**Background**

Families want one kick scooter that a child from 7 years and a parent can share for short trips to school, the station and the shops. Between rides it goes into a car boot, under a train seat or into a hallway. It is unpowered, has two wheels, and is used outdoors on paving, in rain and grit. It sells in the middle of the price range, so cost matters, but not ahead of service life. We plan 40,000 a year.

**Goals**

- Carry a rider of up to 100 kg.
- Fold and unfold by hand, without tools, and stay locked both when ridden and when folded.
- Adjust the handlebar's height by hand, without tools.
- Give a brake that a child can work, and that stops a 100 kg rider from 12 km/h within 6 m on dry paving.
- Roll over paving lips of 10 mm.
- Stand by itself when parked.

**Constraints**

- Strength: a 100 kg rider on the deck together with a 200 N pull on the handlebar at its highest. One and a half times both loads leaves no lasting bend.
- Mass: 4.5 kg at most.
- Folded, with the standing surface level and the bar at its lowest: within 950 x 400 x 350 mm (length, width, height).
- Handlebar: lowest setting no more than 880 mm above the floor, with at least 130 mm of adjustment above it.
- Clear foot space on the deck: at least 280 x 90 mm.
- Standing surface no more than 100 mm above the floor, so that the pushing leg doesn't tire.
- At least 45 mm of ground clearance between the wheels when riding.
- Finger force to release the fold: 50 N at most.

The designer's answer:

**What the loads come to**

The rider is 1,000 N. At mid-wheelbase that puts 500 N on each wheel. The hard case adds the 200 N pull on the raised bar. The bar is then 836 mm above the folding pivot, so the pull gives 167 N·m there. The front wheel adds 500 N x 0.1445 m = 72 N·m in the same sense. The hinge must hold about 240 N·m, and this decides most of the frame.

**Wheels between the kerb and the car boot**

A 10 mm lip pushes back on a wheel carrying 500 N with about 375 N if the wheel is 100 mm across, and 294 N at 145 mm. A 200 mm wheel would be easier still, but on this frame it makes the folded height 366 mm and the deck 114 mm high. Both break the brief, so the wheels are 145 mm.

The hubs are glass-filled nylon with polyurethane moulded round them. Each runs on two sealed 608 bearings. A steel spacer between the inner rings takes the axle bolt's clamping force, so that tightening doesn't load the balls.

**A deck that is also the rear fork**

The plates of the hinge, a 312 mm foot space and the rear wheel follow one another along the deck and lead to a 623 mm wheelbase. The deck is one aluminium 6061 extrusion, 508 mm long and 26 mm deep: a 40 mm box with wings to 100 mm. A steel section of half the wall thickness would weigh about 0.98 kg against 0.68 kg before cutting, and would have to be joined from several pressings.

The box is 34 mm wide inside. A slot of that width, milled from the tail, leaves the two 3 mm side walls standing as dropouts. The front fork has the same 34 mm gap, so both wheels share spacers and bolts.

Rider and bar pull together give at most 156 + 172 = 328 N·m in the box. Over a section modulus of 2,790 mm³ that is 118 MPa. At the slot the rear wheel can give no more than 1,000 N x 93 mm, or 90 MPa. One and a half times 118 is 177 MPa: too much for the T4 temper, but inside the roughly 240 MPa of T6. The deck is therefore welded in T4 and aged afterwards.

**Holding 240 N·m with a hand-worked latch**

A friction joint with a quick-release lever is the simple answer. At a mean radius of 50 mm, with two faces and a friction of 0.15, it needs 16 kN of clamping, far beyond a hand lever.

Two 4 mm aluminium plates on the deck's nose carry notches instead, and a 6 mm hardened pin in the neck drops into them 64 mm from the pivot. It sees 240 / 0.064 = 3.7 kN, or 66 MPa in double shear. Bending governs: half that force, over the 4 mm from mid-wall of the neck to mid-plate, gives about 350 MPa. One and a half times that is 525 MPa, so the pin must be hardened to class 8.8, which yields at 640 MPa. The notch flanks close by 4 degrees a side, so the pin wedges without play and can sink 1.5 mm further as they wear. A spring pulls it in.

A sliding trigger lifts the pin 9 mm, which takes its underside 1 mm over the plates' rims. Its 13 mm head and 14 mm washer still overlap the plates beside the notch, so the lifted pin can't slip sideways.

The steering axis leans back 10.5 degrees. A fold of 80 degrees lays the column level, and a second notch locks it there. The neck is steel tube, 35 x 30 x 2 mm. Two wave washers take up its side play between the plates.

**Steering that stands a pull on a long bar**

A bought 1 inch threaded headset carries the steerer. At the upper balls the pull gives 135 N·m. With a 16.6 mm bore the steerer's thread sees 127 MPa. The stem, 28.6 x 1.5 mm steel tube, sees most just above the steerer's end: 119 N·m over 822 mm³, or 145 MPa. S355 steel allows one and a half times that.

The fork is one 3 mm steel strip bent to a U. The stem stands on the locknut, so that the nut can't back off, and a two-screw clamp grips stem and steerer.

**A bar that can't drop or come out**

A clamp alone could hold the bar's height, but left open it would let the bar fall under the rider's hands. A sprung button therefore enters one of four holes, 50 mm apart, and a cam lever then closes a collar to remove the play at the stem's top. A nylon sleeve has a key that runs in a groove of the aluminium inner tube and keeps the bar square. An acetal guide tube, pinned to the inner tube, stops the bar 2 mm past both end settings.

**Braking without a cable**

A hand brake needs a cable that survives both the fold and 150 mm of bar travel, and a child's grip. A foot-worked fender needs neither. Stopping 104 kg of rider and scooter from 12 km/h within 6 m takes 96 N of friction. With 500 N on the tyre that is a friction of 0.19.

One stop makes 578 J. If a steel fender of about 130 g takes it all, it warms by roughly 9 degrees. It is pressed from 2 mm steel, turns on a sleeve, and is lifted by a torsion spring to 4.8 mm off the tyre. Its tongue then rests on the deck.

**Parking**

A steel leg of 8 mm swings on a rivet leaning 45 degrees, so that one movement takes its shank from beside the deck to under the wing. A sprung collar snaps over a corner between two flats. The deck's 3 mm wall is too thin for good M6 threads, so the bracket's screws go into a 6 mm nut plate inside.

**Making 40,000 a year**

- Deck, clamp, collar and inner tube are extruded and sawn. The clamping parts share one ring size.
- Plates, fork and fender are stamped or pressed.
- Steel tubes are sawn, and neck and head tube are welded together. The head tube's cup seats are bored after welding, since the heat moves them.
- Trigger, hubs, mudguard, covers, sleeve and grips are injection-moulded. Cam lever and stand bracket are die-cast. Most of them need draft.
- The steerer is turned. Pivot axle, lock pin and axle bolts are cold-headed. Wire springs and the stand leg are coiled or bent.
- Bearings, headset, screws, spring pins, washers and bar plugs are bought.

**Order of assembly**

1. Weld plates to deck, head tube to neck, steerer to fork, and crossbar to inner tube. Age the two aluminium weldments, then finish all four.
2. Slide the nut plate into the deck and screw on the stand.
3. Press in the cups. Fit trigger, spring, lock pin and plug to the neck. Set it between the plates, then fit wave washers, pivot and covers.
4. Fit the mudguard and pass the fork up through the headset.
5. Fit the brake, then the wheels.
6. Build the column with bar, button and lever. Clamp it on the steerer and lay the grip tape.

**Check against the brief**

Two changes asked for below, to the trigger and to the bar's key with its groove, aren't in the model that follows yet. Both must be in it before it is released.

- Strength at 1.5 times the loads: to be tested. The sums above stay below yield, but the welds need proof.
- Mass: met, 4.0 kg.
- Folded size: met, 824 x 330 x 311 mm.
- Bar: met, 790 mm to its centre at the lowest setting, and 147 mm of rise.
- Foot space: met, 312 x 100 mm.
- Standing height: met, 87 mm with the tape.
- Ground clearance: met, 54 mm under the stowed stand leg.
- Locked at both ends, no tools for fold or height: met.
- Release force: not met in every case, and to be tested. I estimate 26 to 44 N with the column steadied. A dry latch with the column left loose can pass 50 N. The trigger must therefore lift the pin through a lever, its ratio worked out from the force measured in that worst case; the finger then has further to pull.
- Brake worked by a child, stopping distance, 10 mm lips, and standing when parked (a lean of about 10 degrees): to be tested.
- Rain and grit: to be tested. The wheel bearings are sealed, but only narrow gaps and grease protect the headset's balls.
- Service life: not shown, as the sums above are static. Fatigue at the deck's welds, the steerer's thread and the stem's button holes, and wear of the latch, must be worked out and tested for a life that the buyer has yet to state.
- Price level: not costed. Ageing the weldments is an extra step.

I accept some weak spots. The scooter must be folded with the bar facing forward, or the front wheel meets the plates. About 2 mm of play remains at the bar. The stem clamps on the steerer's thread. With a jammed wheel, the collar's friction holds at best 2π x 0.2 x 1.4 kN x 11.1 mm = 20 N·m, and anything above that falls on the nylon key. If the key gives way, only the height button, loose in its hole and not sized for this, still turns the wheel; if that fails too, the bar turns without the wheel and the rider can fall, so this spot I don't accept. The key must be steel and fixed to the stem, and both it and its groove, now too shallow, sized for the twist of two strong hands and tested with the wheel held; it adds a part and may wear the aluminium groove faster.

design.py (build123d, millimetres) builds the pieces and their assembly, and ends with product, the parts list, where each made piece names the folder of its shop programs. Part 1 of 2:

FILE: design.py
"""Folding kick scooter. The front axle is at x = 0, and the scooter runs toward -x."""
from math import asin, atan2, cos, degrees, hypot, radians, sin, tan

from build123d import *


def away(r, angle, about=(0, 0)):
    return about[0] + r * cos(radians(angle)), about[1] + r * sin(radians(angle))


def both_sides(half):
    """Corners (u, v, radius) of one half, then their mirror images in -u."""
    return [*half, *[(-u, *rest) for u, *rest in reversed(half)]]


# Wheels
WHEEL_R, WHEELBASE = 72.5, 623
HUB_W, BOSS_D, SHOULDER_D = 24, 29.5, 20.4
RIM_IN, RIM_OUT, RIM_W = 50.8, 55, 21
TYRE_W, TYRE_FLAT = 23, 59  # the side walls are flat out to this radius
KEY_R, KEY_T, KEY_HOLE = 65, 4, (4.5, 10)  # rib inside the tyre
SPOKE_PAIRS, SPOKE_W, SPOKE_DRAFT = 5, 4, 0.6
BENT_SPOKE = [(14, 18), (27.5, 28.5), (52, 20)]  # radius, and angle from the straight spoke
BEARING_D, BEARING_BORE, BEARING_W = 22, 8, 7  # bearing 608-2RS, with a rubber seal on each face
BEARING_SEAT, SPACER_D, SPACER_BORE = 21.9, 12, 8.2
DROPOUT_GAP, DROPOUT_T, AXLE_HOLE = 34, 3, 8.2  # fork and deck alike
DROPOUT_Y = DROPOUT_GAP / 2 + DROPOUT_T
ENTRY_PLAY = 0.4  # lets wheels and brake in between the coated dropouts
INNER_SPACER_L, SIDE_SPACER_L = HUB_W - 2 * BEARING_W, (DROPOUT_GAP - ENTRY_PLAY - HUB_W) / 2
HUB_WEB, HUB_WEB_BORE = 2.4, 12.8  # centres the spacer for the bolt
AXLE_HEAD_D, AXLE_HEAD_H, AXLE_SOCKET, M8_WASHER = 14, 4.4, 5, 1.6
AXLE_D, AXLE_PLAIN, AXLE_L = 7.9, 39.5, 54  # plain under both bearings and both dropouts, then M8
SHOULDER_W = INNER_SPACER_L - 0.1  # so that the axle never loads the balls

# Deck, from the top of its nose
NOSE_X, DECK_TOP, DECK_L, DECK_H = 131, 86.5, 508, 26
DECK_W, DECK_WALL, DECK_LIP = 100, 2.5, 6
END_W, NOSE_TAPER, TAIL_TAPER = 48, 52, 44
SLOT_X, SLOT_R = 399, 4.5
DECK_SECTION = both_sides([(DROPOUT_Y, -DECK_H, 1.5), (DROPOUT_Y, -DECK_WALL, 3), (DECK_W / 2 - DECK_WALL, -DECK_WALL, 1),
                           (DECK_W / 2 - DECK_WALL, -DECK_LIP, 1), (DECK_W / 2, -DECK_LIP, 1), (DECK_W / 2, 0, 2)])
DECK_VOID = both_sides([(DROPOUT_GAP / 2, DECK_WALL - DECK_H, 1), (DROPOUT_GAP / 2, -DECK_WALL, 1)])
DECK_EDGE = [(0, END_W / 2), (NOSE_TAPER, DECK_W / 2, 40), (DECK_L - TAIL_TAPER, DECK_W / 2, 30), (DECK_L, END_W / 2)]
NOSE_CUT = [(0, -8), (11, -DECK_H)]
TAIL_CUT = [(DECK_L - 20, -DECK_H), (DECK_L - 10, -DECK_H, 12), (DECK_L, -7)]
TAPE_T, TAPE_W, TAPE_FROM, TAPE_TO, TAPE_NOTCH = 0.5, 88, 96, 440, 389

# Folding hinge, about the pivot; in the neck, z runs up the neck and x out of its top
PIVOT_X, PIVOT_H, PIVOT_D, PIVOT_HOLE = 144.5, 15, 7.96, 8
NECK_LEAN, FOLD = 40, 80
NECK_H, NECK_W, NECK_WALL, NECK_CORNER, NECK_NOSE = 35, 30, 2, 3, 11.5
PLATE_R, PLATE_T, PLATE_GAP = 69, 4, 32
PLATE_Y = PLATE_GAP / 2 + PLATE_T
LOCK_R, LOCK_D, LOCK_SLOT, LOCK_LIFT = 64, 6, 6.1, 9
NOTCH_TAPER, LOCK_SPARE = 4, 1.5  # the pin wedges between the flanks, and sinks further as they wear
LOCK_MID, LOCK_RUN = LOCK_R + (LOCK_LIFT - LOCK_SPARE) / 2, LOCK_LIFT + LOCK_SPARE
COVER_R, COVER_T, COVER_FOOT, COVER_FRONT, COVER_SEAT = 53.5, 3.5, 20, 13, 1.5
COVER_SCREWS = [away(48.5, 140.5), away(48.5, 31)]
CHEEK_Y, CHEEK_T, CHEEK_R, CHEEK_SLOT, CHEEK_HOLE = 8, 3, 7, 4, 6.2  # the trigger's fork
TRIGGER_W, TRIGGER_WEB, TRIGGER_FOOT = 22, 4, NECK_H / 2 + 0.4
TRIGGER_HOOK = [(TRIGGER_FOOT, 45), (21.6, 45, 1), (21.6, 79.5, 1.5), (34, 83.5, 1.5), (43.5, 72, 1.5), (41.5, 61.5, 1),
                (45.5, 60, 1), (48, 73, 2), (35.5, 88, 1), (TRIGGER_FOOT, 83)]
TRIGGER_RIB = [(TRIGGER_FOOT, 84), (20, 80), (20, 66), (26, 77, 8), (37, 78, 8), (45, 70), (46, 73), (35, 87.5), (24, 101, 2), (TRIGGER_FOOT, 99, 1)]
PLUG_W, PLUG_WALL, PLUG_DEPTH, PLUG_LIP = 25.6, 2.8, 15, 9
PLUG_R, PLUG_HOLE, PLUG_DRAIN = PIVOT_H - 0.4, 8.4, 6
FOLD_PAST = (1.8, 2.2)  # beyond each notch, until the plug meets the deck
LOCK_SPRING_D, LOCK_SPRING_WIRE, ANCHOR_Z = 11.5, 1.1, 9  # hooked on a cross pin in the plug
CROSS_PIN_D, CROSS_PIN_L = 5, 24  # spring pin, also in the handlebar
LOCK_SPRING_L = LOCK_R - ANCHOR_Z + (CROSS_PIN_D + LOCK_D) / 2 + LOCK_SPRING_WIRE
PIVOT_L, LOCK_L = 2 * PLATE_Y + 0.4, 2 * PLATE_Y + 1  # screw and nut tighten on their ends, and don't squeeze the plates
PIVOT_HEAD_D, LOCK_HEAD_D, PIN_HEAD_H, PIN_SOCKET, SOCKET_DEPTH = 13, 13, 3.2, 4, 2.5
LOCK_WASHER_D = 14  # like the head it spans the notch's mouth, so that the lifted pin can't slip sideways
PIVOT_TAP, LOCK_THREAD = 17, 8.5  # depth to the end of the M5, and length of the M4
PIVOT_RELIEF_D, PIVOT_RELIEF_L = 5.3, 5  # gives the screw a free length to stretch, so that it stays tight
WAVE_T, PIVOT_WASHER_T, LOCK_WASHER_T = 0.5, 1.2, 0.8  # the wave washers, drawn flat, are 1.7 high when free and press on neck and plates

# Steering: heights run up the steering axis from the level of the front axle
RAKE, FORK_OFFSET = 10.5, 12
CROWN_Z, CROWN_GAP, FORK_BEND, CROWN_FLAT = 92.5, 42, 3, 80
FORK_LEG = [(-23.5, CROWN_FLAT), (-23.5, 36), (-26.5, -7, 4), (-4, -17, 5), (10, 17, 60), (18.5, 47, 60), (22.5, CROWN_FLAT)]
SPIGOT_D, CROWN_HOLE = 22, 22.2  # the steerer passes through the crown, and is welded above and below
JOGGLE_TOP, JOGGLE_FOOT, JOGGLE_SLANT = 30, 12, 15  # straight creases
GUARD_R, GUARD_SKIRT, GUARD_W, GUARD_WALL, GUARD_ARC = 79.5, 55, 41, 2, (24, 128)
GUARD_SCREW_X, TURRET_R = -18, 5.7
HEAD_Z, HEAD_L, HEAD_D, HEAD_WALL, SEAT_DEPTH = 107.5, 81.5, 33, 2.5, 9
HEAD_TOP = HEAD_Z + HEAD_L
STEERER_D, STEERER_PITCH, CUP_SEAT, CROWN_SEAT = 25.4, 25.4 / 24, 30.2, 26.4  # 1 inch threaded headset
STEERER_TOP, STEERER_BORE, STEERER_FOOT, STEERER_THREAD, PRESS = 275, 16.6, 28.6, 90, 0.08
BALLS, BALL_D, BALL_R, BALL_Z, TRACK_R = 20, 4, 16.3, 4.2, 2.03  # from the head tube's end
LOWER_CUP_D, UPPER_CUP_D, CUP_H, CUP_SPIGOT, CUP_BORE = 39.5, 44, 6.5, 8, 27
CONE_TIP, RACE_H, CROWN_RACE_D, RACE_D = 3, 9.5, 36, 43
NUT_AF, RACE_HEX, WASHER_D, WASHER_BORE, WASHER_T, LOCKNUT_H = 32, 4.5, 34, 25.7, 1, 9.5
STEM_Z = HEAD_TOP + RACE_H + RACE_HEX + WASHER_T + LOCKNUT_H  # the stem stands on the locknut, which so can't back off
STEM_L, STEM_D, STEM_WALL = 400, 28.6, 1.5
STEM_TOP, STEM_BORE = STEM_Z + STEM_L, STEM_D - 2 * STEM_WALL
SLIT_W, LOWER_SLIT, UPPER_SLIT = 3, 45, 30  # each runs well past its clamp
CLAMP_D, CLAMP_BORE, EAR_FILLET = 34.6, 28.7, 6
CLAMP_H, CLAMP_EAR, CLAMP_W, CLAMP_SCREW_X, CLAMP_SCREW_Z, CLAMP_SEAT = 31, 27, 21, 19.5, (8, 23), 6
COLLAR_Z, COLLAR_H, COLLAR_EAR, COLLAR_W, COLLAR_RIB, COLLAR_SCREW_X = 597.5, 15, 29, 16, 1.5, 22.5
SLEEVE_SCREW_Z, SLEEVE_SCREW_HOLE = COLLAR_Z + COLLAR_H / 2, 4.2  # an M4 screw pins collar and sleeve to the stem
CAM_R, CAM_THROW, CAM_PAST, CAM_H, CAM_OPEN, CAM_SLOT, CAM_DRAFT = 9, 1.5, 8, 14, 105, 6.6, 1.5
BARREL_D, CAM_BORE = 10, 10.1
SADDLE_W, SADDLE_T, SADDLE_R, SADDLE_HOLE, SADDLE_FLAT = 2 * (COLLAR_EAR - COLLAR_SCREW_X), 2.5, 13, 6.4, 3.8
CAM_CENTRE = away(CAM_THROW, -90 - CAM_PAST)
BARREL_Y = COLLAR_W / 2 + SADDLE_T + CAM_R - CAM_SLOT / 2 * tan(radians(CAM_DRAFT)) - CAM_CENTRE[1]

# Handlebar
BAR_Z, BAR_D, BAR_WALL, BAR_W, BAR_VENT = 732, 25.4, 2, 330, 3
GRIP_L, GRIP_D, GRIP_FLANGE, GRIP_END, GRIP_BORE, GRIP_VENT, GRIP_RINGS = 100, 31.5, 39, 4, 24.2, 2, (75, 78, 81, 84)  # bore stretched 5% on the bar
BAR_PLUG_T, BAR_PLUG_L = 2.5, 12  # hard caps under the grips' ends
BAR_L = BAR_W - 2 * (GRIP_END + BAR_PLUG_T)
INNER_D, INNER_WALL = 22.2, 3
GROOVE_W, GROOVE_R, KEY_PLAY = 6.2, 9.6, 0.2  # down the back of the inner tube, for the sleeve's key
BUTTON_Z, BUTTON_D, BUTTON_HOLE, BUTTON_TIP, BUTTON_PRESS = 424.5, 5, 6, 18, 6.8
HEIGHT_HOLES, HEIGHT_STEP = 4, 50
STROKE = (HEIGHT_HOLES - 1) * HEIGHT_STEP
SLEEVE_L, SLEEVE_LIP, SLEEVE_PLAY = 20, 2.5, 0.3
GUIDE_D, GUIDE_BORE, OVERRUN = 25.2, 22.4, 2  # it meets steerer and sleeve so far past the last holes
INNER_Z, GUIDE_PIN_Z = STEERER_TOP + OVERRUN, BUTTON_Z + 10
GUIDE_L = STEM_TOP - SLEEVE_L - STROKE - OVERRUN - INNER_Z
BUTTON_SEAT, BUTTON_FLANGE, BUTTON_STUB = 6.2, 7.5, 2.5
LEAF_T, LEAF_W, LEAF_R, LEAF_DROP, LEAF_TIP, LEAF_BASE, LEAF_OPEN, LEAF_BACK = 0.8, 10, 3.2, 48, 4, 1.5, 4, 47.5

# Brake, about its pivot
BRAKE_X, BRAKE_Z = 538, 74
BRAKE_R, BRAKE_SLOPE, BRAKE_RUN, BRAKE_ARC, BRAKE_CROWN, BRAKE_DEPTH = 79.5, 55, 57, 69.5, 8.8, 16.5
BRAKE_W, BRAKE_T, BRAKE_CORNER, BRAKE_NOSE, BRAKE_TILT = 33, 2, 8, 17.5, 35  # pressed steel, and how it lies in the die
BRAKE_START = away(BRAKE_CROWN, 90 + BRAKE_SLOPE)
BRAKE_KNEE = away(BRAKE_RUN, BRAKE_SLOPE, BRAKE_START)
BRAKE_CENTRE = away(BRAKE_R, BRAKE_SLOPE - 90, BRAKE_KNEE)
BRAKE_TIP = away(BRAKE_R, 90 + BRAKE_SLOPE - BRAKE_ARC, BRAKE_CENTRE)
TONGUE_X, TONGUE_W, TONGUE_SLIT, TONGUE_BEND, TONGUE_ROOT = -12, 12, 3, 3, 15  # lies on the deck when the brake is off
TOE_PLAY, TOE_RISE = 0.2, 8  # when the fender is lifted, the skirts' toes land on the deck's floor and spare the tongue
TOE_Z = DECK_TOP - DECK_H + DECK_WALL + TOE_PLAY - BRAKE_Z
TOE = (-(BRAKE_NOSE + TOE_Z * sin(radians(BRAKE_SLOPE))) / cos(radians(BRAKE_SLOPE)), TOE_Z)
BRAKE_SLEEVE_D, BRAKE_SLEEVE_WALL, BRAKE_HOLE, BRAKE_SLEEVE_L = 7, 1.2, 7.2, DROPOUT_GAP - ENTRY_PLAY
AXLE_FROM_BRAKE = (WHEELBASE - BRAKE_X, WHEEL_R - BRAKE_Z)
BRAKE_TRAVEL = BRAKE_SLOPE - degrees(atan2(*AXLE_FROM_BRAKE[::-1]) + asin((WHEEL_R - BRAKE_CROWN + BRAKE_T) / hypot(*AXLE_FROM_BRAKE)))  # until it lies on the tyre
COIL_R, COIL_WIRE, COIL_PITCH, COIL_TURNS, COIL_LEG, COIL_RISE = 4.9, 1.8, 2, 4, 22, 11.3
COIL_SLOPE = BRAKE_SLOPE + degrees(asin((BRAKE_CROWN - BRAKE_T - COIL_R - COIL_WIRE / 2) / COIL_LEG))
COIL_ANGLE = 360 * COIL_TURNS - COIL_SLOPE - COIL_RISE
COIL_L = COIL_PITCH * COIL_ANGLE / 360

# Stand, about its rivet
STAND_X, STAND_Y, STAND_Z, STAND_TILT, STAND_PAST = 208.5, 35, 70.5, 45, 7
STAND_STOW, STAND_SWING = 82, 92.7  # stowed, the toe stands out beside the deck for the shoe
BRACKET_L, BRACKET_H, BRACKET_T, BRACKET_MID, BRACKET_PITCH, BRACKET_SCREW_Z = 55, 20, 3, 70.5, 39, 72
BLOCK_W, BLOCK_T, BLOCK_FACE, BLOCK_CORNER, BLOCK_DROP, RIVET_D, RIVET_HOLE = 21, 19, 8.5, 2.5, 3, 4, 4.2
LEG_D, LEG_TAIL, LEG_L, LEG_BEND, LEG_FOOT, LEG_CHAMFER = 8, 4.2, 64, 12, 18, 1.5  # leans the scooter 10 degrees
STAND_COLLAR_D, STAND_COLLAR_T, STAND_SPRING_D, STAND_SPRING_WIRE, STAND_SPRING_L = 16, 3, 15, 1.8, 21.5
STAND_SEAT = BLOCK_FACE + STAND_COLLAR_T + STAND_SPRING_L
SPRING_PIN_D = 2.5
STAND_PIN_AT = STAND_SEAT + M8_WASHER + SPRING_PIN_D / 2
NUT_PLATE_H, NUT_PLATE_T = 16, 6

DECK_HOLES = [(WHEELBASE - NOSE_X, WHEEL_R - DECK_TOP, AXLE_HOLE), (BRAKE_X - NOSE_X, BRAKE_Z - DECK_TOP, 4.5)]
DECK_STAND_HOLES = [(STAND_X - NOSE_X + k * BRACKET_PITCH / 2, BRACKET_SCREW_Z - DECK_TOP, 6.6) for k in (-1, 1)]

# Frames
LEFT, RIGHT, FLIP = Rot(90, 0, 0), Rot(-90, 0, 0), Rot(180, 0, 0)
DECK = Pos(NOSE_X, 0, DECK_TOP)
PIVOT = Pos(PIVOT_X, 0, DECK_TOP + PIVOT_H)
NECK = PIVOT * Rot(0, -NECK_LEAN, 0)
FRONT, REAR = Pos(0, 0, WHEEL_R), Pos(WHEELBASE, 0, WHEEL_R)
STEER = FRONT * Rot(0, RAKE, 0) * Pos(FORK_OFFSET, 0, 0)
QUICK = STEER * Pos(-COLLAR_SCREW_X, 0, COLLAR_Z + COLLAR_H / 2)
BRAKE = Pos(BRAKE_X, 0, BRAKE_Z)
STAND = Pos(STAND_X, -STAND_Y, STAND_Z)
LEG_TURN = Rot(STAND_TILT, 0, 0) * Rot(0, 0, -STAND_PAST)
LEG = STAND * LEG_TURN * LEFT  # z runs down the leg, y along the rivet
COPE = NECK.inverse() * STEER * Pos(0, 0, HEAD_Z + HEAD_L / 2)  # the head tube, seen from the neck
NECK_STOCK = 180
BOTTOM = (Align.CENTER, Align.CENTER, Align.MIN)


def outline(corners, plane=Plane.XY):
    """A face from corners (u, v) or (u, v, radius)."""
    with BuildSketch() as sketch:
        Polygon(*[c[:2] for c in corners], align=None)
        for u, v, *radius in corners:
            if radius:
                fillet(sketch.vertices().sort_by_distance((u, v, 0))[0], radius[0])
    return plane * sketch.sketch


def tube(d, bore, length):
    with BuildPart() as part:
        with BuildSketch():
            Circle(d / 2)
            Circle(bore / 2, mode=Mode.SUBTRACT)
        extrude(amount=length)
    return part.part


def cross_holes(holes, plane=Plane.XZ, depth=100, both=True):
    """Cuts holes (u, v, diameter) square to a plane, in the part being built."""
    with BuildSketch(plane) as sketch:
        for u, v, d in holes:
            with Locations((u, v)):
                Circle(d / 2)
    extrude(sketch.sketch, depth, both=both, mode=Mode.SUBTRACT)


def hex_socket(af, top, depth):
    with BuildSketch(Plane.XY.offset(top)) as sketch:
        RegularPolygon(af / 2, 6, major_radius=False)
    extrude(sketch.sketch, -depth, mode=Mode.SUBTRACT)


# ---- Deck
def make_deck():
    with BuildPart() as deck:
        extrude(outline(DECK_SECTION, Plane.YZ), DECK_L)
        extrude(outline(DECK_VOID, Plane.YZ), DECK_L, mode=Mode.SUBTRACT)
        for side in (1, -1):
            for x, cut in ((0, DECK_EDGE[:2]), (DECK_L, DECK_EDGE[:1:-1])):
                waste = [*cut, (DECK_L / 2, DECK_W / 2), (DECK_L / 2, DECK_W), (x, DECK_W)]
                extrude(outline([(u, side * v, *r) for u, v, *r in waste]), DECK_H, both=True, mode=Mode.SUBTRACT)
        for x, cut in ((0, NOSE_CUT), (DECK_L, TAIL_CUT[::-1])):
            waste = [*cut, (cut[-1][0], -2 * DECK_H), (x, -2 * DECK_H)]
            extrude(outline(waste, Plane.XZ), DECK_W, both=True, mode=Mode.SUBTRACT)
        with BuildSketch():  # room for brake and wheel
            with Locations((DECK_L, 0)):
                RectangleRounded(2 * (DECK_L - SLOT_X), DROPOUT_GAP, SLOT_R)
        extrude(amount=-DECK_H, mode=Mode.SUBTRACT)
        cross_holes(DECK_HOLES)
        cross_holes(DECK_STAND_HOLES, both=False)
    return deck.part


TAPE = [(u, v, r) for v, u, r in both_sides([(15, TAPE_FROM + 6, 6), (TAPE_W / 2, TAPE_FROM + 36, 20), (TAPE_W / 2, TAPE_TO, 6), (21, TAPE_TO, 6), (21, TAPE_NOTCH, 6)])]


def make_grip_tape():
    with BuildPart() as tape:
        extrude(outline(TAPE), TAPE_T)
    return tape.part


# ---- Folding hinge
def dome(radius, foot, front):
    """A disc about the pivot, cut level at its foot and along the neck at its front."""
    with BuildSketch() as sketch:
        Circle(radius)
        if foot < 0:
            Rectangle(2 * radius, -foot, align=(Align.CENTER, Align.MAX))
        split(bisect_by=Plane((0, foot, 0), z_dir=(0, 1, 0)))
        split(bisect_by=Plane(away(-front, NECK_LEAN), z_dir=away(1, NECK_LEAN)))
    return sketch.sketch


def make_sector_plate():
    flank = lambda r: LOCK_D / 2 / cos(radians(NOTCH_TAPER)) + (r - LOCK_R) * tan(radians(NOTCH_TAPER))
    floor, mouth = LOCK_R - LOCK_D / 2 - LOCK_SPARE, PLATE_R + 1
    notch = outline(both_sides([(flank(floor), floor, 2.5), (flank(mouth), mouth)]))
    with BuildPart() as plate:
        with BuildSketch() as sketch:
            add(dome(PLATE_R, -PIVOT_H, NECK_H / 2))
            for angle in (NECK_LEAN, NECK_LEAN - FOLD):
                add(notch, rotation=angle, mode=Mode.SUBTRACT)
            fillet([v for v in sketch.vertices() if v.Y > 1 and hypot(v.X, v.Y) > PLATE_R - 0.1], 2)
        extrude(amount=PLATE_T)
        cross_holes([(0, 0, PIVOT_HOLE), *[(*at, 2.5) for at in COVER_SCREWS]], Plane.XY)
    return plate.part


def make_left_cover():
    with BuildPart() as cover:
        with BuildSketch() as sketch:
            add(dome(COVER_R, COVER_FOOT, COVER_FRONT))
            fillet(sketch.vertices(), 4)
        extrude(amount=COVER_T, taper=3)
        fillet(cover.edges().group_by(Axis.Z)[-1], 0.8)
        with Locations(*[(*at, COVER_T) for at in COVER_SCREWS]):
            CounterBoreHole(1.5, 2.7, COVER_T - COVER_SEAT)
    return cover.part


def make_right_cover():
    with BuildPart() as cover:
        add(mirror(make_left_cover(), Plane.XY, mode=Mode.PRIVATE))
    return cover.part


def nose_z(radius, x):
    """Height at x of the flats of the neck's nose, which lie level at the two ends of the fold."""
    return (abs(x) * sin(radians(NECK_LEAN)) - radius) / cos(radians(NECK_LEAN))


def nose(radius, front, rear):
    return [(-front, nose_z(radius, front)), (0, nose_z(radius, 0), radius), (rear, nose_z(radius, rear))]

def make_neck():
    with BuildPart() as neck:
        with BuildSketch(Plane.XY.offset(-NECK_NOSE - 1)):
            RectangleRounded(NECK_H, NECK_W, NECK_CORNER)
            RectangleRounded(NECK_H - 2 * NECK_WALL, NECK_W - 2 * NECK_WALL, NECK_CORNER - NECK_WALL, mode=Mode.SUBTRACT)
        extrude(amount=NECK_STOCK + NECK_NOSE + 1)
        waste = [*nose(NECK_NOSE, NECK_H, NECK_H), (NECK_H, -NECK_H), (-NECK_H, -NECK_H)]
        extrude(outline(waste, Plane.XZ), NECK_W, both=True, mode=Mode.SUBTRACT)
        with Locations(COPE):
            Cylinder(HEAD_D / 2, 2 * HEAD_L, mode=Mode.SUBTRACT)
            Box(2 * NECK_H, 2 * NECK_W, 2 * HEAD_L, align=(Align.MAX, Align.CENTER, Align.CENTER), mode=Mode.SUBTRACT)
        cross_holes([(0, 0, PIVOT_HOLE)])
        with BuildSketch(Plane.XZ):
            with Locations((0, LOCK_MID)):
                SlotCenterToCenter(LOCK_RUN, LOCK_SLOT, rotation=90)
        extrude(amount=NECK_W, both=True, mode=Mode.SUBTRACT)
        with BuildSketch(Plane.YZ):  # slots for the trigger's fork
            with Locations(*[(y, LOCK_MID) for y in (-CHEEK_Y, CHEEK_Y)]):
                SlotCenterToCenter(LOCK_RUN + 2 * CHEEK_R, CHEEK_SLOT, rotation=90)
        extrude(amount=NECK_H, mode=Mode.SUBTRACT)
    return neck.part


def plug_room(top=PLUG_DEPTH):
    half, radius = NECK_H / 2 - NECK_WALL - PLUG_WALL, PLUG_R - PLUG_WALL
    lean = lambda z: z * tan(radians(1))
    with BuildPart() as room:
        extrude(outline([(-half - lean(top), top), *nose(radius, half, half), (half + lean(top), top)], Plane.XZ), PLUG_W, both=True)
        side = PLUG_W / 2 - PLUG_WALL
        extrude(outline(both_sides([(side - lean(PIVOT_H), -PIVOT_H), (side + lean(top), top)]), Plane.YZ), NECK_H, both=True, mode=Mode.INTERSECT)
        Cylinder(PLUG_DRAIN / 2, PIVOT_H + 1, align=(Align.CENTER, Align.CENTER, Align.MAX))  # drains the neck
    return room.part


def make_neck_plug():
    """Closes the neck, anchors the lock spring, and is the buffer against the deck just past both notches."""
    inside, outside, seat = NECK_H / 2 - NECK_WALL - 0.2, NECK_H / 2, NECK_NOSE + 0.05
    lip_in, lip_out = outside + 0.3, outside + 1.9
    corners = [*nose(PLUG_R, lip_out, outside), (outside, nose_z(seat, outside)), (inside, nose_z(seat, inside)), (inside, PLUG_DEPTH),
               (-inside, PLUG_DEPTH), (-inside, nose_z(seat, inside)), (-lip_in, nose_z(seat, lip_in)), (-lip_in, PLUG_LIP), (-lip_out, PLUG_LIP, 1)]
    with BuildPart() as plug:
        extrude(outline(corners, Plane.XZ), PLUG_W / 2, taper=0.6)
        mirror(about=Plane.XZ)
        add(plug_room(PLUG_DEPTH + 1), mode=Mode.SUBTRACT)
        cross_holes([(0, 0, PLUG_HOLE), (0, ANCHOR_Z, CROSS_PIN_D)])
    return plug.part


def trigger_gap(length):
    """Between the cheeks, where the spring hooks on the lock pin."""
    half = CHEEK_Y - CHEEK_T / 2
    corners = [(TRIGGER_FOOT + 0.5, half - 0.1), (TRIGGER_FOOT - length, half - 0.1 + length * tan(radians(0.6)))]
    with BuildPart() as gap:
        extrude(outline([*corners, *[(x, -y) for x, y in corners[::-1]]], Plane.XY.offset(LOCK_R)), CHEEK_R + 2, both=True)
    return gap.part


def make_trigger():
    cheek = [(TRIGGER_FOOT + 1, LOCK_R - CHEEK_R), (TRIGGER_FOOT + 1, LOCK_R + CHEEK_R), (-CHEEK_R, LOCK_R + CHEEK_R, CHEEK_R - 1), (-CHEEK_R, LOCK_R - CHEEK_R, CHEEK_R - 1)]
    with BuildPart() as trigger:
        extrude(outline(TRIGGER_HOOK, Plane.XZ), TRIGGER_W / 2, taper=0.6)
        extrude(outline(TRIGGER_RIB, Plane.XZ), TRIGGER_WEB / 2)
        extrude(outline(cheek, Plane.XZ), CHEEK_Y + CHEEK_T / 2)
        mirror(about=Plane.XZ)
        add(trigger_gap(30), mode=Mode.SUBTRACT)
        cross_holes([(0, LOCK_R, CHEEK_HOLE)])
    return trigger.part


def pin_head(d):
    return [(0, PIN_HEAD_H), (d / 2 - 2.5, PIN_HEAD_H), (d / 2, PIN_HEAD_H - 1.5), (d / 2, 0)]


PIVOT_AXLE = [*pin_head(PIVOT_HEAD_D), (PIVOT_D / 2, 0), (PIVOT_D / 2, 0.3 - PIVOT_L), (PIVOT_D / 2 - 0.3, -PIVOT_L), (0, -PIVOT_L)]
LOCK_PIN = [*pin_head(LOCK_HEAD_D), (LOCK_D / 2, 0), (LOCK_D / 2, -LOCK_L), (2, -LOCK_L), (2, -LOCK_L - LOCK_THREAD), (0, -LOCK_L - LOCK_THREAD)]


def make_pivot_axle():
    with BuildPart() as axle:
        revolve(outline(PIVOT_AXLE, Plane.XZ))
        hex_socket(PIN_SOCKET, PIN_HEAD_H, SOCKET_DEPTH)
        bore = [(0, 0), (PIVOT_RELIEF_D / 2, 0), (PIVOT_RELIEF_D / 2, PIVOT_RELIEF_L), (2.5, PIVOT_RELIEF_L + 0.1), (2.5, PIVOT_TAP), (2.1, PIVOT_TAP), (2.1, PIVOT_TAP + 3), (0, PIVOT_TAP + 4.25)]
        revolve(outline([(r, depth - PIVOT_L) for r, depth in bore], Plane.XZ), mode=Mode.SUBTRACT)
    return axle.part


def make_lock_pin():
    with BuildPart() as pin:
        revolve(outline(LOCK_PIN, Plane.XZ))
        hex_socket(PIN_SOCKET, PIN_HEAD_H, SOCKET_DEPTH)
    return pin.part


def make_lock_spring():
    """Pulls the lock pin toward the pivot; its other hook goes round the anchor pin."""
    r, wire = (LOCK_SPRING_D - LOCK_SPRING_WIRE) / 2, LOCK_SPRING_WIRE
    with BuildPart() as spring:
        with Locations((0, 0, 2 * r)):
            add(tube(LOCK_SPRING_D, LOCK_SPRING_D - 2 * wire, LOCK_SPRING_L - 4 * r))
        with Locations((0, 0, r), (0, 0, LOCK_SPRING_L - r)):
            Torus(r, wire / 2, rotation=(90, 0, 0))
        with Locations((r, 0, LOCK_SPRING_L / 2)):
            Cylinder(0.45 * wire, LOCK_SPRING_L - 2 * r)
        Box(4 * r, 4 * r, LOCK_SPRING_L, align=BOTTOM, mode=Mode.INTERSECT)
    return spring.part


# ---- Head tube, and its bought headset; cups and races are drawn from the tube's end outward
def make_head_tube():
    with BuildPart() as head:
        add(tube(HEAD_D, HEAD_D - 2 * HEAD_WALL, HEAD_L))
        with Locations((0, 0, 0), (0, 0, HEAD_L)):
            Cylinder((CUP_SEAT - PRESS) / 2, 2 * SEAT_DEPTH, mode=Mode.SUBTRACT)
    return head.part


LOWER_CUP = [(LOWER_CUP_D / 2, 0, 2.5), (LOWER_CUP_D / 2, CUP_H)]
UPPER_CUP = [(HEAD_D / 2 + 1.5, 0), (UPPER_CUP_D / 2, 3.5, 1.5), (UPPER_CUP_D / 2, CUP_H)]
CONE_TRACK = [(BALL_R - TRACK_R, CONE_TIP), (BALL_R - TRACK_R, BALL_Z + TRACK_R, TRACK_R)]


def make_cup(outside):
    spigot = [(CUP_BORE / 2, -CUP_SPIGOT), (CUP_SEAT / 2 - 0.4, -CUP_SPIGOT), (CUP_SEAT / 2, 1 - CUP_SPIGOT), (CUP_SEAT / 2, 0)]
    track = [(BALL_R + TRACK_R, CUP_H), (BALL_R + TRACK_R, BALL_Z - TRACK_R, TRACK_R), (CUP_BORE / 2, BALL_Z - TRACK_R)]
    with BuildPart() as cup:
        revolve(outline([*spigot, *outside, *track], Plane.XZ))
    return cup.part


def make_crown_race():
    outside = [(CROWN_RACE_D / 2, BALL_Z + TRACK_R), (CROWN_RACE_D / 2, RACE_H, 1), (CROWN_SEAT / 2 + 0.3, RACE_H), (CROWN_SEAT / 2, RACE_H - 0.3)]
    with BuildPart() as race:
        revolve(outline([(CROWN_SEAT / 2, CONE_TIP), *CONE_TRACK, *outside], Plane.XZ))
    return race.part


def make_threaded_race():
    skirt = [(BALL_R + 0.7, BALL_Z + TRACK_R), (BALL_R + 1.5, CUP_H + 0.4), (RACE_D / 2, CUP_H + 0.4), (RACE_D / 2, RACE_H, 2)]
    with BuildPart() as race:
        revolve(outline([(STEERER_D / 2, CONE_TIP), *CONE_TRACK, *skirt, (STEERER_D / 2, RACE_H)], Plane.XZ))
        with BuildSketch(Plane.XY.offset(RACE_H)):
            RegularPolygon(NUT_AF / 2, 6, major_radius=False)
            Circle(STEERER_D / 2, mode=Mode.SUBTRACT)
        extrude(amount=RACE_HEX)
    return race.part


def make_locknut():
    flat, corner = NUT_AF / 2, NUT_AF / 2 / cos(radians(30))
    profile = [(STEERER_D / 2, 0), (flat, 0), (corner, 1.4), (corner, LOCKNUT_H - 3), (flat - 1, LOCKNUT_H), (STEERER_D / 2, LOCKNUT_H)]
    with BuildPart() as nut:
        revolve(outline(profile, Plane.XZ))
        with BuildSketch():
            RegularPolygon(flat, 6, major_radius=False)
        extrude(amount=LOCKNUT_H, mode=Mode.INTERSECT)
    return nut.part


# ---- Fork
JOGGLE = (CROWN_GAP - DROPOUT_GAP) / 2
JOGGLE_ANGLE = degrees(atan2(JOGGLE, JOGGLE_TOP - JOGGLE_FOOT))


def make_fork():
    t, r, wide, narrow = DROPOUT_T, FORK_BEND, CROWN_GAP / 2, DROPOUT_GAP / 2
    shift = t / 2 * tan(radians(JOGGLE_ANGLE / 2))
    leg = [(wide, 120), (wide, JOGGLE_TOP + shift, r), (narrow, JOGGLE_FOOT + shift, r + t), (narrow, -40),
           (narrow + t, -40), (narrow + t, JOGGLE_FOOT - shift, r), (wide + t, JOGGLE_TOP - shift, r + t), (wide + t, 120)]
    crown = [(wide, CROWN_Z - t, r), (wide, CROWN_FLAT), (wide + t, CROWN_FLAT), (wide + t, CROWN_Z, r + t)]
    creases = Plane((-FORK_OFFSET, 0, 0), x_dir=(0, 1, 0), z_dir=(cos(radians(JOGGLE_SLANT)), 0, sin(radians(JOGGLE_SLANT))))
    with BuildPart() as fork:
        extrude(outline(leg, creases), 80, both=True)
        extrude(outline(FORK_LEG, Plane.XZ), CROWN_GAP, both=True, mode=Mode.INTERSECT)
        mirror(about=Plane.XZ)
        extrude(outline(both_sides(crown), Plane.YZ.offset(FORK_LEG[0][0])), FORK_LEG[-1][0] - FORK_LEG[0][0])
        cross_holes([(-FORK_OFFSET, 0, AXLE_HOLE)])
        cross_holes([(0, 0, CROWN_HOLE), (GUARD_SCREW_X, 0, 3)], Plane.XY.offset(CROWN_FLAT), both=False)  # M3 for the mudguard
    return fork.part


SEAT_Z, STEERER_END = HEAD_Z - RACE_H, CROWN_Z - DROPOUT_T
STEERER = [(STEERER_D / 2 - 0.8, STEERER_TOP), (STEERER_D / 2, STEERER_TOP - 0.8), (STEERER_D / 2, SEAT_Z + 9), ((CROWN_SEAT + PRESS) / 2, SEAT_Z + 7),
           ((CROWN_SEAT + PRESS) / 2, SEAT_Z), (STEERER_FOOT / 2, SEAT_Z), (STEERER_FOOT / 2, CROWN_Z)]


def make_steerer():
    with BuildPart() as steerer:
        revolve(outline([*STEERER, (SPIGOT_D / 2, CROWN_Z), (SPIGOT_D / 2, STEERER_END), (STEERER_BORE / 2, STEERER_END), (STEERER_BORE / 2, STEERER_TOP)], Plane.XZ))
    return steerer.part


def guard_body(inset):
    """The mudguard's outside, or with its wall as the inset the room in it."""
    section = both_sides([(GUARD_W / 2 + 1 - inset, GUARD_SKIRT - 10), (GUARD_W / 2 - 2.6 - inset, GUARD_R - inset, 16 - inset)])
    with BuildPart() as body:
        revolve(outline(section, Plane.YX), Axis.Y, -180)
        with BuildSketch(Plane((FORK_OFFSET + GUARD_SCREW_X, 0, CROWN_Z - DROPOUT_T - inset))):  # turret up to the crown
            Circle(TURRET_R - inset)
        extrude(amount=-18, taper=-3)
    return body.part


def guard_side():
    with BuildSketch() as side:
        Circle(GUARD_R + 20)
        Circle(GUARD_SKIRT, mode=Mode.SUBTRACT)
        Polygon((0, 0), away(200, GUARD_ARC[0]), (0, 200), away(200, GUARD_ARC[1]), align=None, mode=Mode.INTERSECT)
        fillet(side.vertices().sort_by_distance((0, 0, 0))[:2], 18)
    return Plane.XZ * side.sketch


def make_mudguard():
    with BuildPart() as guard:
        add(guard_body(0))
        add(guard_body(GUARD_WALL), mode=Mode.SUBTRACT)
        extrude(guard_side(), GUARD_W, both=True, mode=Mode.INTERSECT)
        cross_holes([(FORK_OFFSET + GUARD_SCREW_X, 0, 3.5)], Plane.XY)
    return guard.part


# ---- Stem
def make_stem():
    with BuildPart() as stem:
        add(tube(STEM_D, STEM_BORE, STEM_L))
        for z, length, way in ((0, LOWER_SLIT, 1), (STEM_L, UPPER_SLIT, -1)):
            with BuildSketch(Plane.YZ):
                with Locations((0, z)):
                    SlotOverall(2 * length, SLIT_W, rotation=90)
            extrude(amount=way * STEM_D, mode=Mode.SUBTRACT)
        cross_holes([(0, BUTTON_Z - STEM_Z + k * HEIGHT_STEP, BUTTON_HOLE) for k in range(HEIGHT_HOLES)], Plane.YZ, -STEM_D, False)
        cross_holes([(0, SLEEVE_SCREW_Z - STEM_Z, SLEEVE_SCREW_HOLE)], Plane.YZ, STEM_D, False)
    return stem.part


def clamp_section(ear, width, rib=0):
    """The extruded section of a clamp, with its ears toward +x, before it is slit."""
    with BuildSketch() as section:
        Circle(CLAMP_D / 2)
        Rectangle(ear, width, align=(Align.MIN, Align.CENTER))
        fillet(section.vertices().filter_by_position(Axis.X, 1, ear - 1), EAR_FILLET)
        fillet(section.vertices().group_by(Axis.X)[-1], 1)
        if rib:
            with Locations((-CLAMP_D / 2, 0)):
                RectangleRounded(2 * rib, 8, 1)
        Circle(CLAMP_BORE / 2, mode=Mode.SUBTRACT)
    return section.sketch


def make_lower_clamp():
    with BuildPart() as clamp:
        extrude(clamp_section(CLAMP_EAR, CLAMP_W), CLAMP_H)
        Box(CLAMP_D, SLIT_W, CLAMP_H, align=(Align.MIN, Align.CENTER, Align.MIN), mode=Mode.SUBTRACT)
        for d, start in ((6, -CLAMP_W), (6.6, 0), (10.5, CLAMP_SEAT)):  # M6 in the far ear
            cross_holes([(CLAMP_SCREW_X, z, d) for z in CLAMP_SCREW_Z], Plane.XZ.offset(start), both=False)
    return clamp.part


def make_collar():
    with BuildPart() as collar:
        extrude(clamp_section(COLLAR_EAR, COLLAR_W, COLLAR_RIB), COLLAR_H)
        Box(CLAMP_D, SLIT_W, COLLAR_H, align=(Align.MIN, Align.CENTER, Align.MIN), mode=Mode.SUBTRACT)
        cross_holes([(COLLAR_SCREW_X, COLLAR_H / 2, 6.6)])
        cross_holes([(0, SLEEVE_SCREW_Z - COLLAR_Z, 4)], Plane.YZ, -CLAMP_D, False)
    return collar.part


def cam_slot():
    """Room for the screw while the lever swings."""
    with BuildPart() as slot:
        extrude(outline(both_sides([(CAM_SLOT / 2, 0), (CAM_SLOT / 2 + 1, -40)]), Plane.ZY.rotated((0, 0, -CAM_OPEN / 2))), 14, both=True)
    return slot.part


def make_cam_lever(reamed=True):
    """About the barrel nut; the arm lies against the collar, and its tip flares for the thumb."""
    stem, r, t = (COLLAR_SCREW_X, -BARREL_Y), CLAMP_D / 2 + 0.15, 4.6
    with BuildPart() as lever:
        with BuildSketch() as sketch:
            with BuildLine():
                ThreePointArc((2, 4.8), away(r + t / 2, 84, stem), (49, 2))
            trace(line_width=t)
            with Locations(CAM_CENTRE):
                Circle(CAM_R)
            fillet(sketch.vertices().sort_by_distance((CAM_R, 1, 0))[:2], 2.5)
        extrude(amount=CAM_H / 2, taper=CAM_DRAFT)
        Cone(CAM_BORE / 2 - 0.6, CAM_BORE / 2 - 0.2, CAM_H / 2, align=BOTTOM, mode=Mode.SUBTRACT)
        mirror(about=Plane.XY)
        if reamed:
            Cylinder(CAM_BORE / 2, CAM_H, mode=Mode.SUBTRACT)
        add(cam_slot(), mode=Mode.SUBTRACT)
    return lever.part


def make_barrel_nut():
    with BuildPart() as nut:
        Cylinder(BARREL_D / 2, CAM_H)
        cross_holes([(0, 0, 6)])
    return nut.part


def saddle_relief():
    """Room under the saddle for the fillet at the root of the collar's ear."""
    with BuildPart() as relief:
        with Locations((SADDLE_FLAT, 0, EAR_FILLET)):
            Box(EAR_FILLET, COLLAR_H + 0.4, EAR_FILLET, align=(Align.MIN, Align.CENTER, Align.MAX))
            Cylinder(EAR_FILLET, 2 * COLLAR_H, rotation=(90, 0, 0), mode=Mode.SUBTRACT)
    return relief.part


def make_saddle():
    """Seat for the cam; its lip lies under the collar's ear, so that it can't turn."""
    half, top = COLLAR_H / 2, 2 * SADDLE_T
    section = [(-half, 0), (half + 0.2, 0), (half + 0.2, -2), (half + 1.7, -2), (half + 1.7, SADDLE_T), (half, SADDLE_T), (half - 0.1, top), (0.1 - half, top)]
    with BuildPart() as saddle:
        extrude(outline(section, Plane.YZ), SADDLE_W / 2, both=True)
        with Locations((0, 0, SADDLE_T + SADDLE_R)):
            Cylinder(SADDLE_R, 2 * COLLAR_H, rotation=(90, 0, 0), mode=Mode.SUBTRACT)
        add(saddle_relief(), mode=Mode.SUBTRACT)
        cross_holes([(0, 0, SADDLE_HOLE)], Plane.XY)
    return saddle.part


def keyway(play=0):
    """Section of the inner tube's groove, or with play of the key that runs in it."""
    with BuildSketch() as section:
        Rectangle(INNER_D / 2 + 0.9, GROOVE_W - play, align=(Align.MIN, Align.CENTER))
        Circle(GROOVE_R + play, mode=Mode.SUBTRACT)
        fillet(section.vertices().group_by(Axis.X)[0], 0.4)
    return section.sketch


def sleeve_room(past=0):
    """The bore with its mouth, less the key."""
    r = INNER_D / 2
    profile = [(0, SLEEVE_LIP + 1 + past), (r + 0.6, SLEEVE_LIP + 1 + past), (r + 0.6, SLEEVE_LIP), (r, SLEEVE_LIP - 1.2), (r, -SLEEVE_L - past), (0, -SLEEVE_L - past)]
    with BuildPart() as room:
        revolve(outline(profile, Plane.XZ))
        extrude(Plane.XY.offset(SLEEVE_LIP) * keyway(KEY_PLAY), -SLEEVE_LIP - SLEEVE_L - past, mode=Mode.SUBTRACT)
    return room.part


def make_sleeve():
    """Slit like the stem round it: it hugs the inner tube, and opens into its play until the collar closes the stem on it."""
    r, lip = (STEM_BORE - SLEEVE_PLAY) / 2, STEM_D / 2 + 0.3
    profile = [(0, -SLEEVE_L), (r - 0.3, -SLEEVE_L), (r, 2 - SLEEVE_L), (r, 0), (lip, 0), (lip, SLEEVE_LIP, 1), (0, SLEEVE_LIP)]
    with BuildPart() as sleeve:
        revolve(outline(profile, Plane.XZ))
        add(sleeve_room(), mode=Mode.SUBTRACT)
        Box(STEM_D, SLIT_W, 3 * SLEEVE_L, align=(Align.MAX, Align.CENTER, Align.CENTER), mode=Mode.SUBTRACT)
        cross_holes([(0, SLEEVE_SCREW_Z - STEM_TOP, SLEEVE_SCREW_HOLE)], Plane.YZ, STEM_D, False)
    return sleeve.part


# ---- Handlebar
def inner_section():
    with BuildSketch() as section:
        Circle(INNER_D / 2)
        add(keyway(), mode=Mode.SUBTRACT)
        fillet(section.vertices().group_by(Axis.X)[-1], 0.4)
        Circle(INNER_D / 2 - INNER_WALL, mode=Mode.SUBTRACT)
    return section.sketch


def make_inner_tube():
    with BuildPart() as inner:
        extrude(inner_section(), BAR_Z - INNER_Z)
        cross_holes([(0, BAR_Z - INNER_Z, BAR_D), (0, GUIDE_PIN_Z - INNER_Z, CROSS_PIN_D)])
        cross_holes([(0, BUTTON_Z - INNER_Z, BUTTON_HOLE)], Plane.YZ, -INNER_D, False)
    return inner.part


def make_guide_tube():  # pinned to the inner tube, it stops the handlebar at both ends
    with BuildPart() as guide:
        add(tube(GUIDE_D, GUIDE_BORE, GUIDE_L))
        cross_holes([(0, GUIDE_PIN_Z - INNER_Z, CROSS_PIN_D)])
        cross_holes([(0, BUTTON_Z - INNER_Z, BUTTON_HOLE)], Plane.YZ, -GUIDE_D, False)
    return guide.part

def make_crossbar():
    with BuildPart() as bar:
        add(tube(BAR_D, BAR_D - 2 * BAR_WALL, BAR_L))
        cross_holes([(0, BAR_L / 2, BAR_VENT)], both=False)  # lets the anodising bath out of the inner tube
    return bar.part


def make_grip():
    r, flange, bottom = GRIP_D / 2, GRIP_FLANGE / 2, GRIP_L - GRIP_END
    rings = [corner for z in GRIP_RINGS for corner in ((r, z - 0.8), (r - 0.5, z), (r, z + 0.8))]
    profile = [(GRIP_BORE / 2, 2), (BAR_D / 2 + 0.3, 0), (flange, 0, 1), (flange, 3.5, 1), (r, 4.5, 1), *rings, (r, GRIP_L - 11, 8), (flange, GRIP_L - 6, 2), (flange, GRIP_L - 1.5, 2.5),
               (GRIP_VENT / 2, GRIP_L), (GRIP_VENT / 2, bottom), (GRIP_BORE / 2, bottom)]
    with BuildPart() as grip:
        revolve(outline(profile, Plane.XZ))
    return grip.part


BUTTON = [(0, BUTTON_TIP - BUTTON_SEAT), (BUTTON_D / 2, BUTTON_TIP - BUTTON_SEAT, 2.4), (BUTTON_D / 2, 0.9), (BUTTON_FLANGE / 2, 0.9), (BUTTON_FLANGE / 2, 0), (BUTTON_STUB / 2, 0)]
BUTTON_UPSET_D, BUTTON_UPSET_H = 3.8, 0.6


def make_button():
    foot = -LEAF_T - BUTTON_UPSET_H
    with BuildPart() as button:
        revolve(outline([*BUTTON, (BUTTON_STUB / 2, -LEAF_T), (BUTTON_UPSET_D / 2, -LEAF_T), (BUTTON_UPSET_D / 2, foot), (0, foot)], Plane.XZ))
    return button.part


def make_button_spring():
    """About the button's seat: the front leg hangs down, the back leg rises to the tube's far wall."""
    t, r = LEAF_T, LEAF_R
    first, second = (t + r, -LEAF_DROP), (t + r + LEAF_BASE, -LEAF_DROP)
    with BuildPart() as spring:
        with BuildSketch(Plane.XZ):
            with BuildLine():
                Line((t / 2, LEAF_TIP), (t / 2, -LEAF_DROP))
                front = CenterArc(first, r + t / 2, 180, 90)
                back = CenterArc(second, r + t / 2, 270, 90 - LEAF_OPEN)
                Line(front @ 1, back @ 0)
                PolarLine(back @ 1, LEAF_BACK, 90 - LEAF_OPEN)
            trace(line_width=t)
        extrude(amount=LEAF_W / 2, both=True)
        cross_holes([(0, 0, BUTTON_STUB + 0.05)], Plane.YZ, 2 * t)
    return spring.part


# ---- Wheels
def make_hub():
    face, seat, shoulder = RIM_W / 2, BEARING_SEAT / 2, SHOULDER_W / 2
    half = [(HUB_WEB_BORE / 2, 0), (HUB_WEB_BORE / 2 + 0.1, HUB_WEB / 2), (SHOULDER_D / 2 - 0.2, HUB_WEB / 2, 1),
            (SHOULDER_D / 2, shoulder), (seat, shoulder), (seat, HUB_W / 2 - 0.4), (seat + 0.4, HUB_W / 2), (BOSS_D / 2 - 1, HUB_W / 2),
            (BOSS_D / 2 - 0.5, face), (RIM_OUT - 0.3, face), (RIM_OUT, KEY_T / 2), (KEY_R, KEY_T / 2), (KEY_R, 0)]
    with BuildSketch() as windows:
        Circle(RIM_IN)
        Circle(BOSS_D / 2, mode=Mode.SUBTRACT)
        for turn in range(0, 360, 360 // SPOKE_PAIRS):
            bent = [away(r, turn + angle) for r, angle in BENT_SPOKE]
            for a, b in ((away(10, turn), away(RIM_OUT, turn)), *zip(bent, bent[1:])):
                SlotArc(Edge.make_line(a, b), SPOKE_W, mode=Mode.SUBTRACT)
        fillet(windows.vertices().filter_by(lambda v: hypot(v.X, v.Y) > RIM_IN - 0.1), 0.8)
    with BuildPart() as hub:
        revolve(outline(half, Plane.XZ))
        extrude(Plane.XY.offset(face) * windows.sketch, -face, taper=SPOKE_DRAFT, mode=Mode.SUBTRACT)
        with BuildSketch():  # the tyre keys through the rib at each spoke
            for angle in (0, BENT_SPOKE[-1][1]):
                with PolarLocations(RIM_OUT + 0.1 + KEY_HOLE[0] / 2, SPOKE_PAIRS, angle):
                    RectangleRounded(*KEY_HOLE, 1.5)
        extrude(amount=KEY_T / 2, mode=Mode.SUBTRACT)
        mirror(about=Plane.XY)
    return hub.part


def tyre_body():
    with BuildPart() as body:
        with BuildSketch(Plane.XZ):
            with Locations((TYRE_FLAT, 0)):
                Ellipse(WHEEL_R - TYRE_FLAT, TYRE_W / 2)
            split(bisect_by=Plane.YZ.offset(TYRE_FLAT))
            wall = [(RIM_W / 2, RIM_OUT - 1), (RIM_W / 2, RIM_OUT - 0.3), (TYRE_W / 2, RIM_OUT + 1.5), (TYRE_W / 2, TYRE_FLAT)]
            Polygon(*[(r, z) for z, r in both_sides(wall)[::-1]], align=None)
        revolve()
    return body.part


def make_tyre():
    with BuildPart() as tyre:
        add(tyre_body())
        add(make_hub(), mode=Mode.SUBTRACT)
    return tyre.part


def make_bearing_spacer():
    return tube(SPACER_D, SPACER_BORE, INNER_SPACER_L)


def make_side_spacer():
    return tube(SPACER_D, SPACER_BORE, SIDE_SPACER_L)


AXLE_BOLT = [(0, AXLE_HEAD_H), (AXLE_HEAD_D / 2 - 2.5, AXLE_HEAD_H, 4), (AXLE_HEAD_D / 2, 1.6, 2), (AXLE_HEAD_D / 2, 0), (AXLE_D / 2, 0), (AXLE_D / 2, -AXLE_PLAIN),
             (4, -AXLE_PLAIN), (4, -AXLE_L), (0, -AXLE_L)]


def make_axle_bolt():
    with BuildPart() as bolt:
        revolve(outline(AXLE_BOLT, Plane.XZ))
        hex_socket(AXLE_SOCKET, AXLE_HEAD_H, SOCKET_DEPTH)
    return bolt.part


# ---- Brake
BRAKE_SLANT = Plane.XZ.rotated((0, -BRAKE_SLOPE, 0))  # x runs up the fender from its pivot, y toward its crown
BRAKE_END = [BRAKE_TIP, away(40, 238, BRAKE_TIP), away(40, -40, BRAKE_TIP), away(10, 58, BRAKE_TIP)]


def brake_body(inset, past=0):
    """The fender's outside, or with its thickness as the inset the room in it; past lengthens its ends and skirts."""
    half = BRAKE_W / 2 - inset
    section = both_sides([(half, -BRAKE_DEPTH - past), (half, -inset, BRAKE_CORNER - inset)])
    knee = outline(section, Plane((BRAKE_KNEE[0], 0, BRAKE_KNEE[1]), x_dir=(0, 1, 0), z_dir=BRAKE_SLANT.x_dir))
    with BuildPart() as body:
        extrude(knee, -BRAKE_RUN - BRAKE_NOSE - past)
        revolve(knee, Axis((BRAKE_CENTRE[0], 0, BRAKE_CENTRE[1]), (0, 1, 0)), BRAKE_ARC + degrees(past / BRAKE_R))
    return body.part


def tongue_line(inset, past=0):
    """The tongue's top, or with its thickness as the inset its underside: from its tip, level, then up the crown."""
    crown, z = BRAKE_CROWN - inset, DECK_TOP - BRAKE_Z + BRAKE_T - inset
    bend = (z * cos(radians(BRAKE_SLOPE)) - crown) / sin(radians(BRAKE_SLOPE))
    return [(TONGUE_X - past, z), (bend, z, TONGUE_BEND + inset), away(TONGUE_ROOT + 1, BRAKE_SLOPE, away(crown, 90 + BRAKE_SLOPE))]


def make_brake():
    sole = [away(length, TOE_RISE, TOE) for length in (-5, 25)]
    with BuildPart() as brake:
        add(brake_body(0))
        add(brake_body(BRAKE_T, 1), mode=Mode.SUBTRACT)
        extrude(outline(BRAKE_END, Plane.XZ), BRAKE_W, both=True, mode=Mode.SUBTRACT)
        extrude(outline([*sole, *[(x, z - BRAKE_DEPTH) for x, z in sole[::-1]]], Plane.XZ), BRAKE_W, both=True, mode=Mode.SUBTRACT)
        with BuildSketch(BRAKE_SLANT):  # the tongue is cut out of the crown, and the spring's leg passes under it
            with Locations((TONGUE_ROOT, BRAKE_CROWN - BRAKE_T / 2)):
                Rectangle(3 * TONGUE_ROOT, 3 * BRAKE_DEPTH, BRAKE_TILT - BRAKE_SLOPE, align=(Align.MAX, Align.CENTER))
        extrude(amount=TONGUE_W / 2 + TONGUE_SLIT, both=True, mode=Mode.SUBTRACT)
        extrude(outline([*tongue_line(0), *tongue_line(BRAKE_T)[::-1]], Plane.XZ), TONGUE_W / 2, both=True)
        cross_holes([(0, 0, BRAKE_HOLE)])
    return brake.part


def make_brake_sleeve():
    return tube(BRAKE_SLEEVE_D, BRAKE_SLEEVE_D - 2 * BRAKE_SLEEVE_WALL, BRAKE_SLEEVE_L)


# Each leg of the brake spring: where it leaves the coil, and the way it points
COIL_LEGS = [(Vector(*away(COIL_R, 90 - COIL_RISE), -COIL_L / 2), Vector(*away(1, 180 - COIL_RISE))),
             (Vector(*away(COIL_R, 90 + COIL_SLOPE), COIL_L / 2), Vector(*away(1, COIL_SLOPE)))]


def make_brake_spring():
    with BuildPart() as spring:
        with Locations((0, 0, -(COIL_L + COIL_WIRE) / 2 - 0.05)):
            add(tube(2 * COIL_R + COIL_WIRE + 0.1, 2 * COIL_R - COIL_WIRE - 0.1, COIL_L + COIL_WIRE + 0.1))
        for root, way in COIL_LEGS:
            with BuildSketch(Plane(root, z_dir=way)):
                Circle(COIL_WIRE / 2)
            extrude(amount=COIL_LEG)
    return spring.part


# ---- Stand
def stand_slot(length=BLOCK_W):
    """Room for the leg, open to the rear. The front wall stops the leg."""
    wall, half = LEG_D / 2 * cos(radians(STAND_PAST)) + BLOCK_FACE * sin(radians(STAND_PAST)), LEG_D / 2 + 0.1
    with BuildPart() as room:
        extrude(outline([(wall, half), (-12, half), (-12, -half), (wall, -half)], Plane.YZ.offset(-wall).rotated((STAND_TILT, 0, 0))), length, taper=-1.5)
    return room.part


BRACKET_BACK = Plane.XZ.offset(DROPOUT_Y - STAND_Y)


def stand_pockets():
    """From behind: the lower one lets the anvil under the rivet, the upper one cores the block."""
    with BuildPart() as pockets:
        with BuildSketch(BRACKET_BACK):
            with Locations((0, -10.5)):
                RectangleRounded(9, 15, 2)
        extrude(amount=20, taper=1.5)
        split(bisect_by=Plane(LEG_TURN).offset(-BLOCK_T / 2), keep=Keep.BOTTOM)
        with BuildSketch(BRACKET_BACK):
            with Locations((0, 3.5)):
                RectangleRounded(12, 5, 1.5)
        extrude(amount=6, taper=4)
    return pockets.part
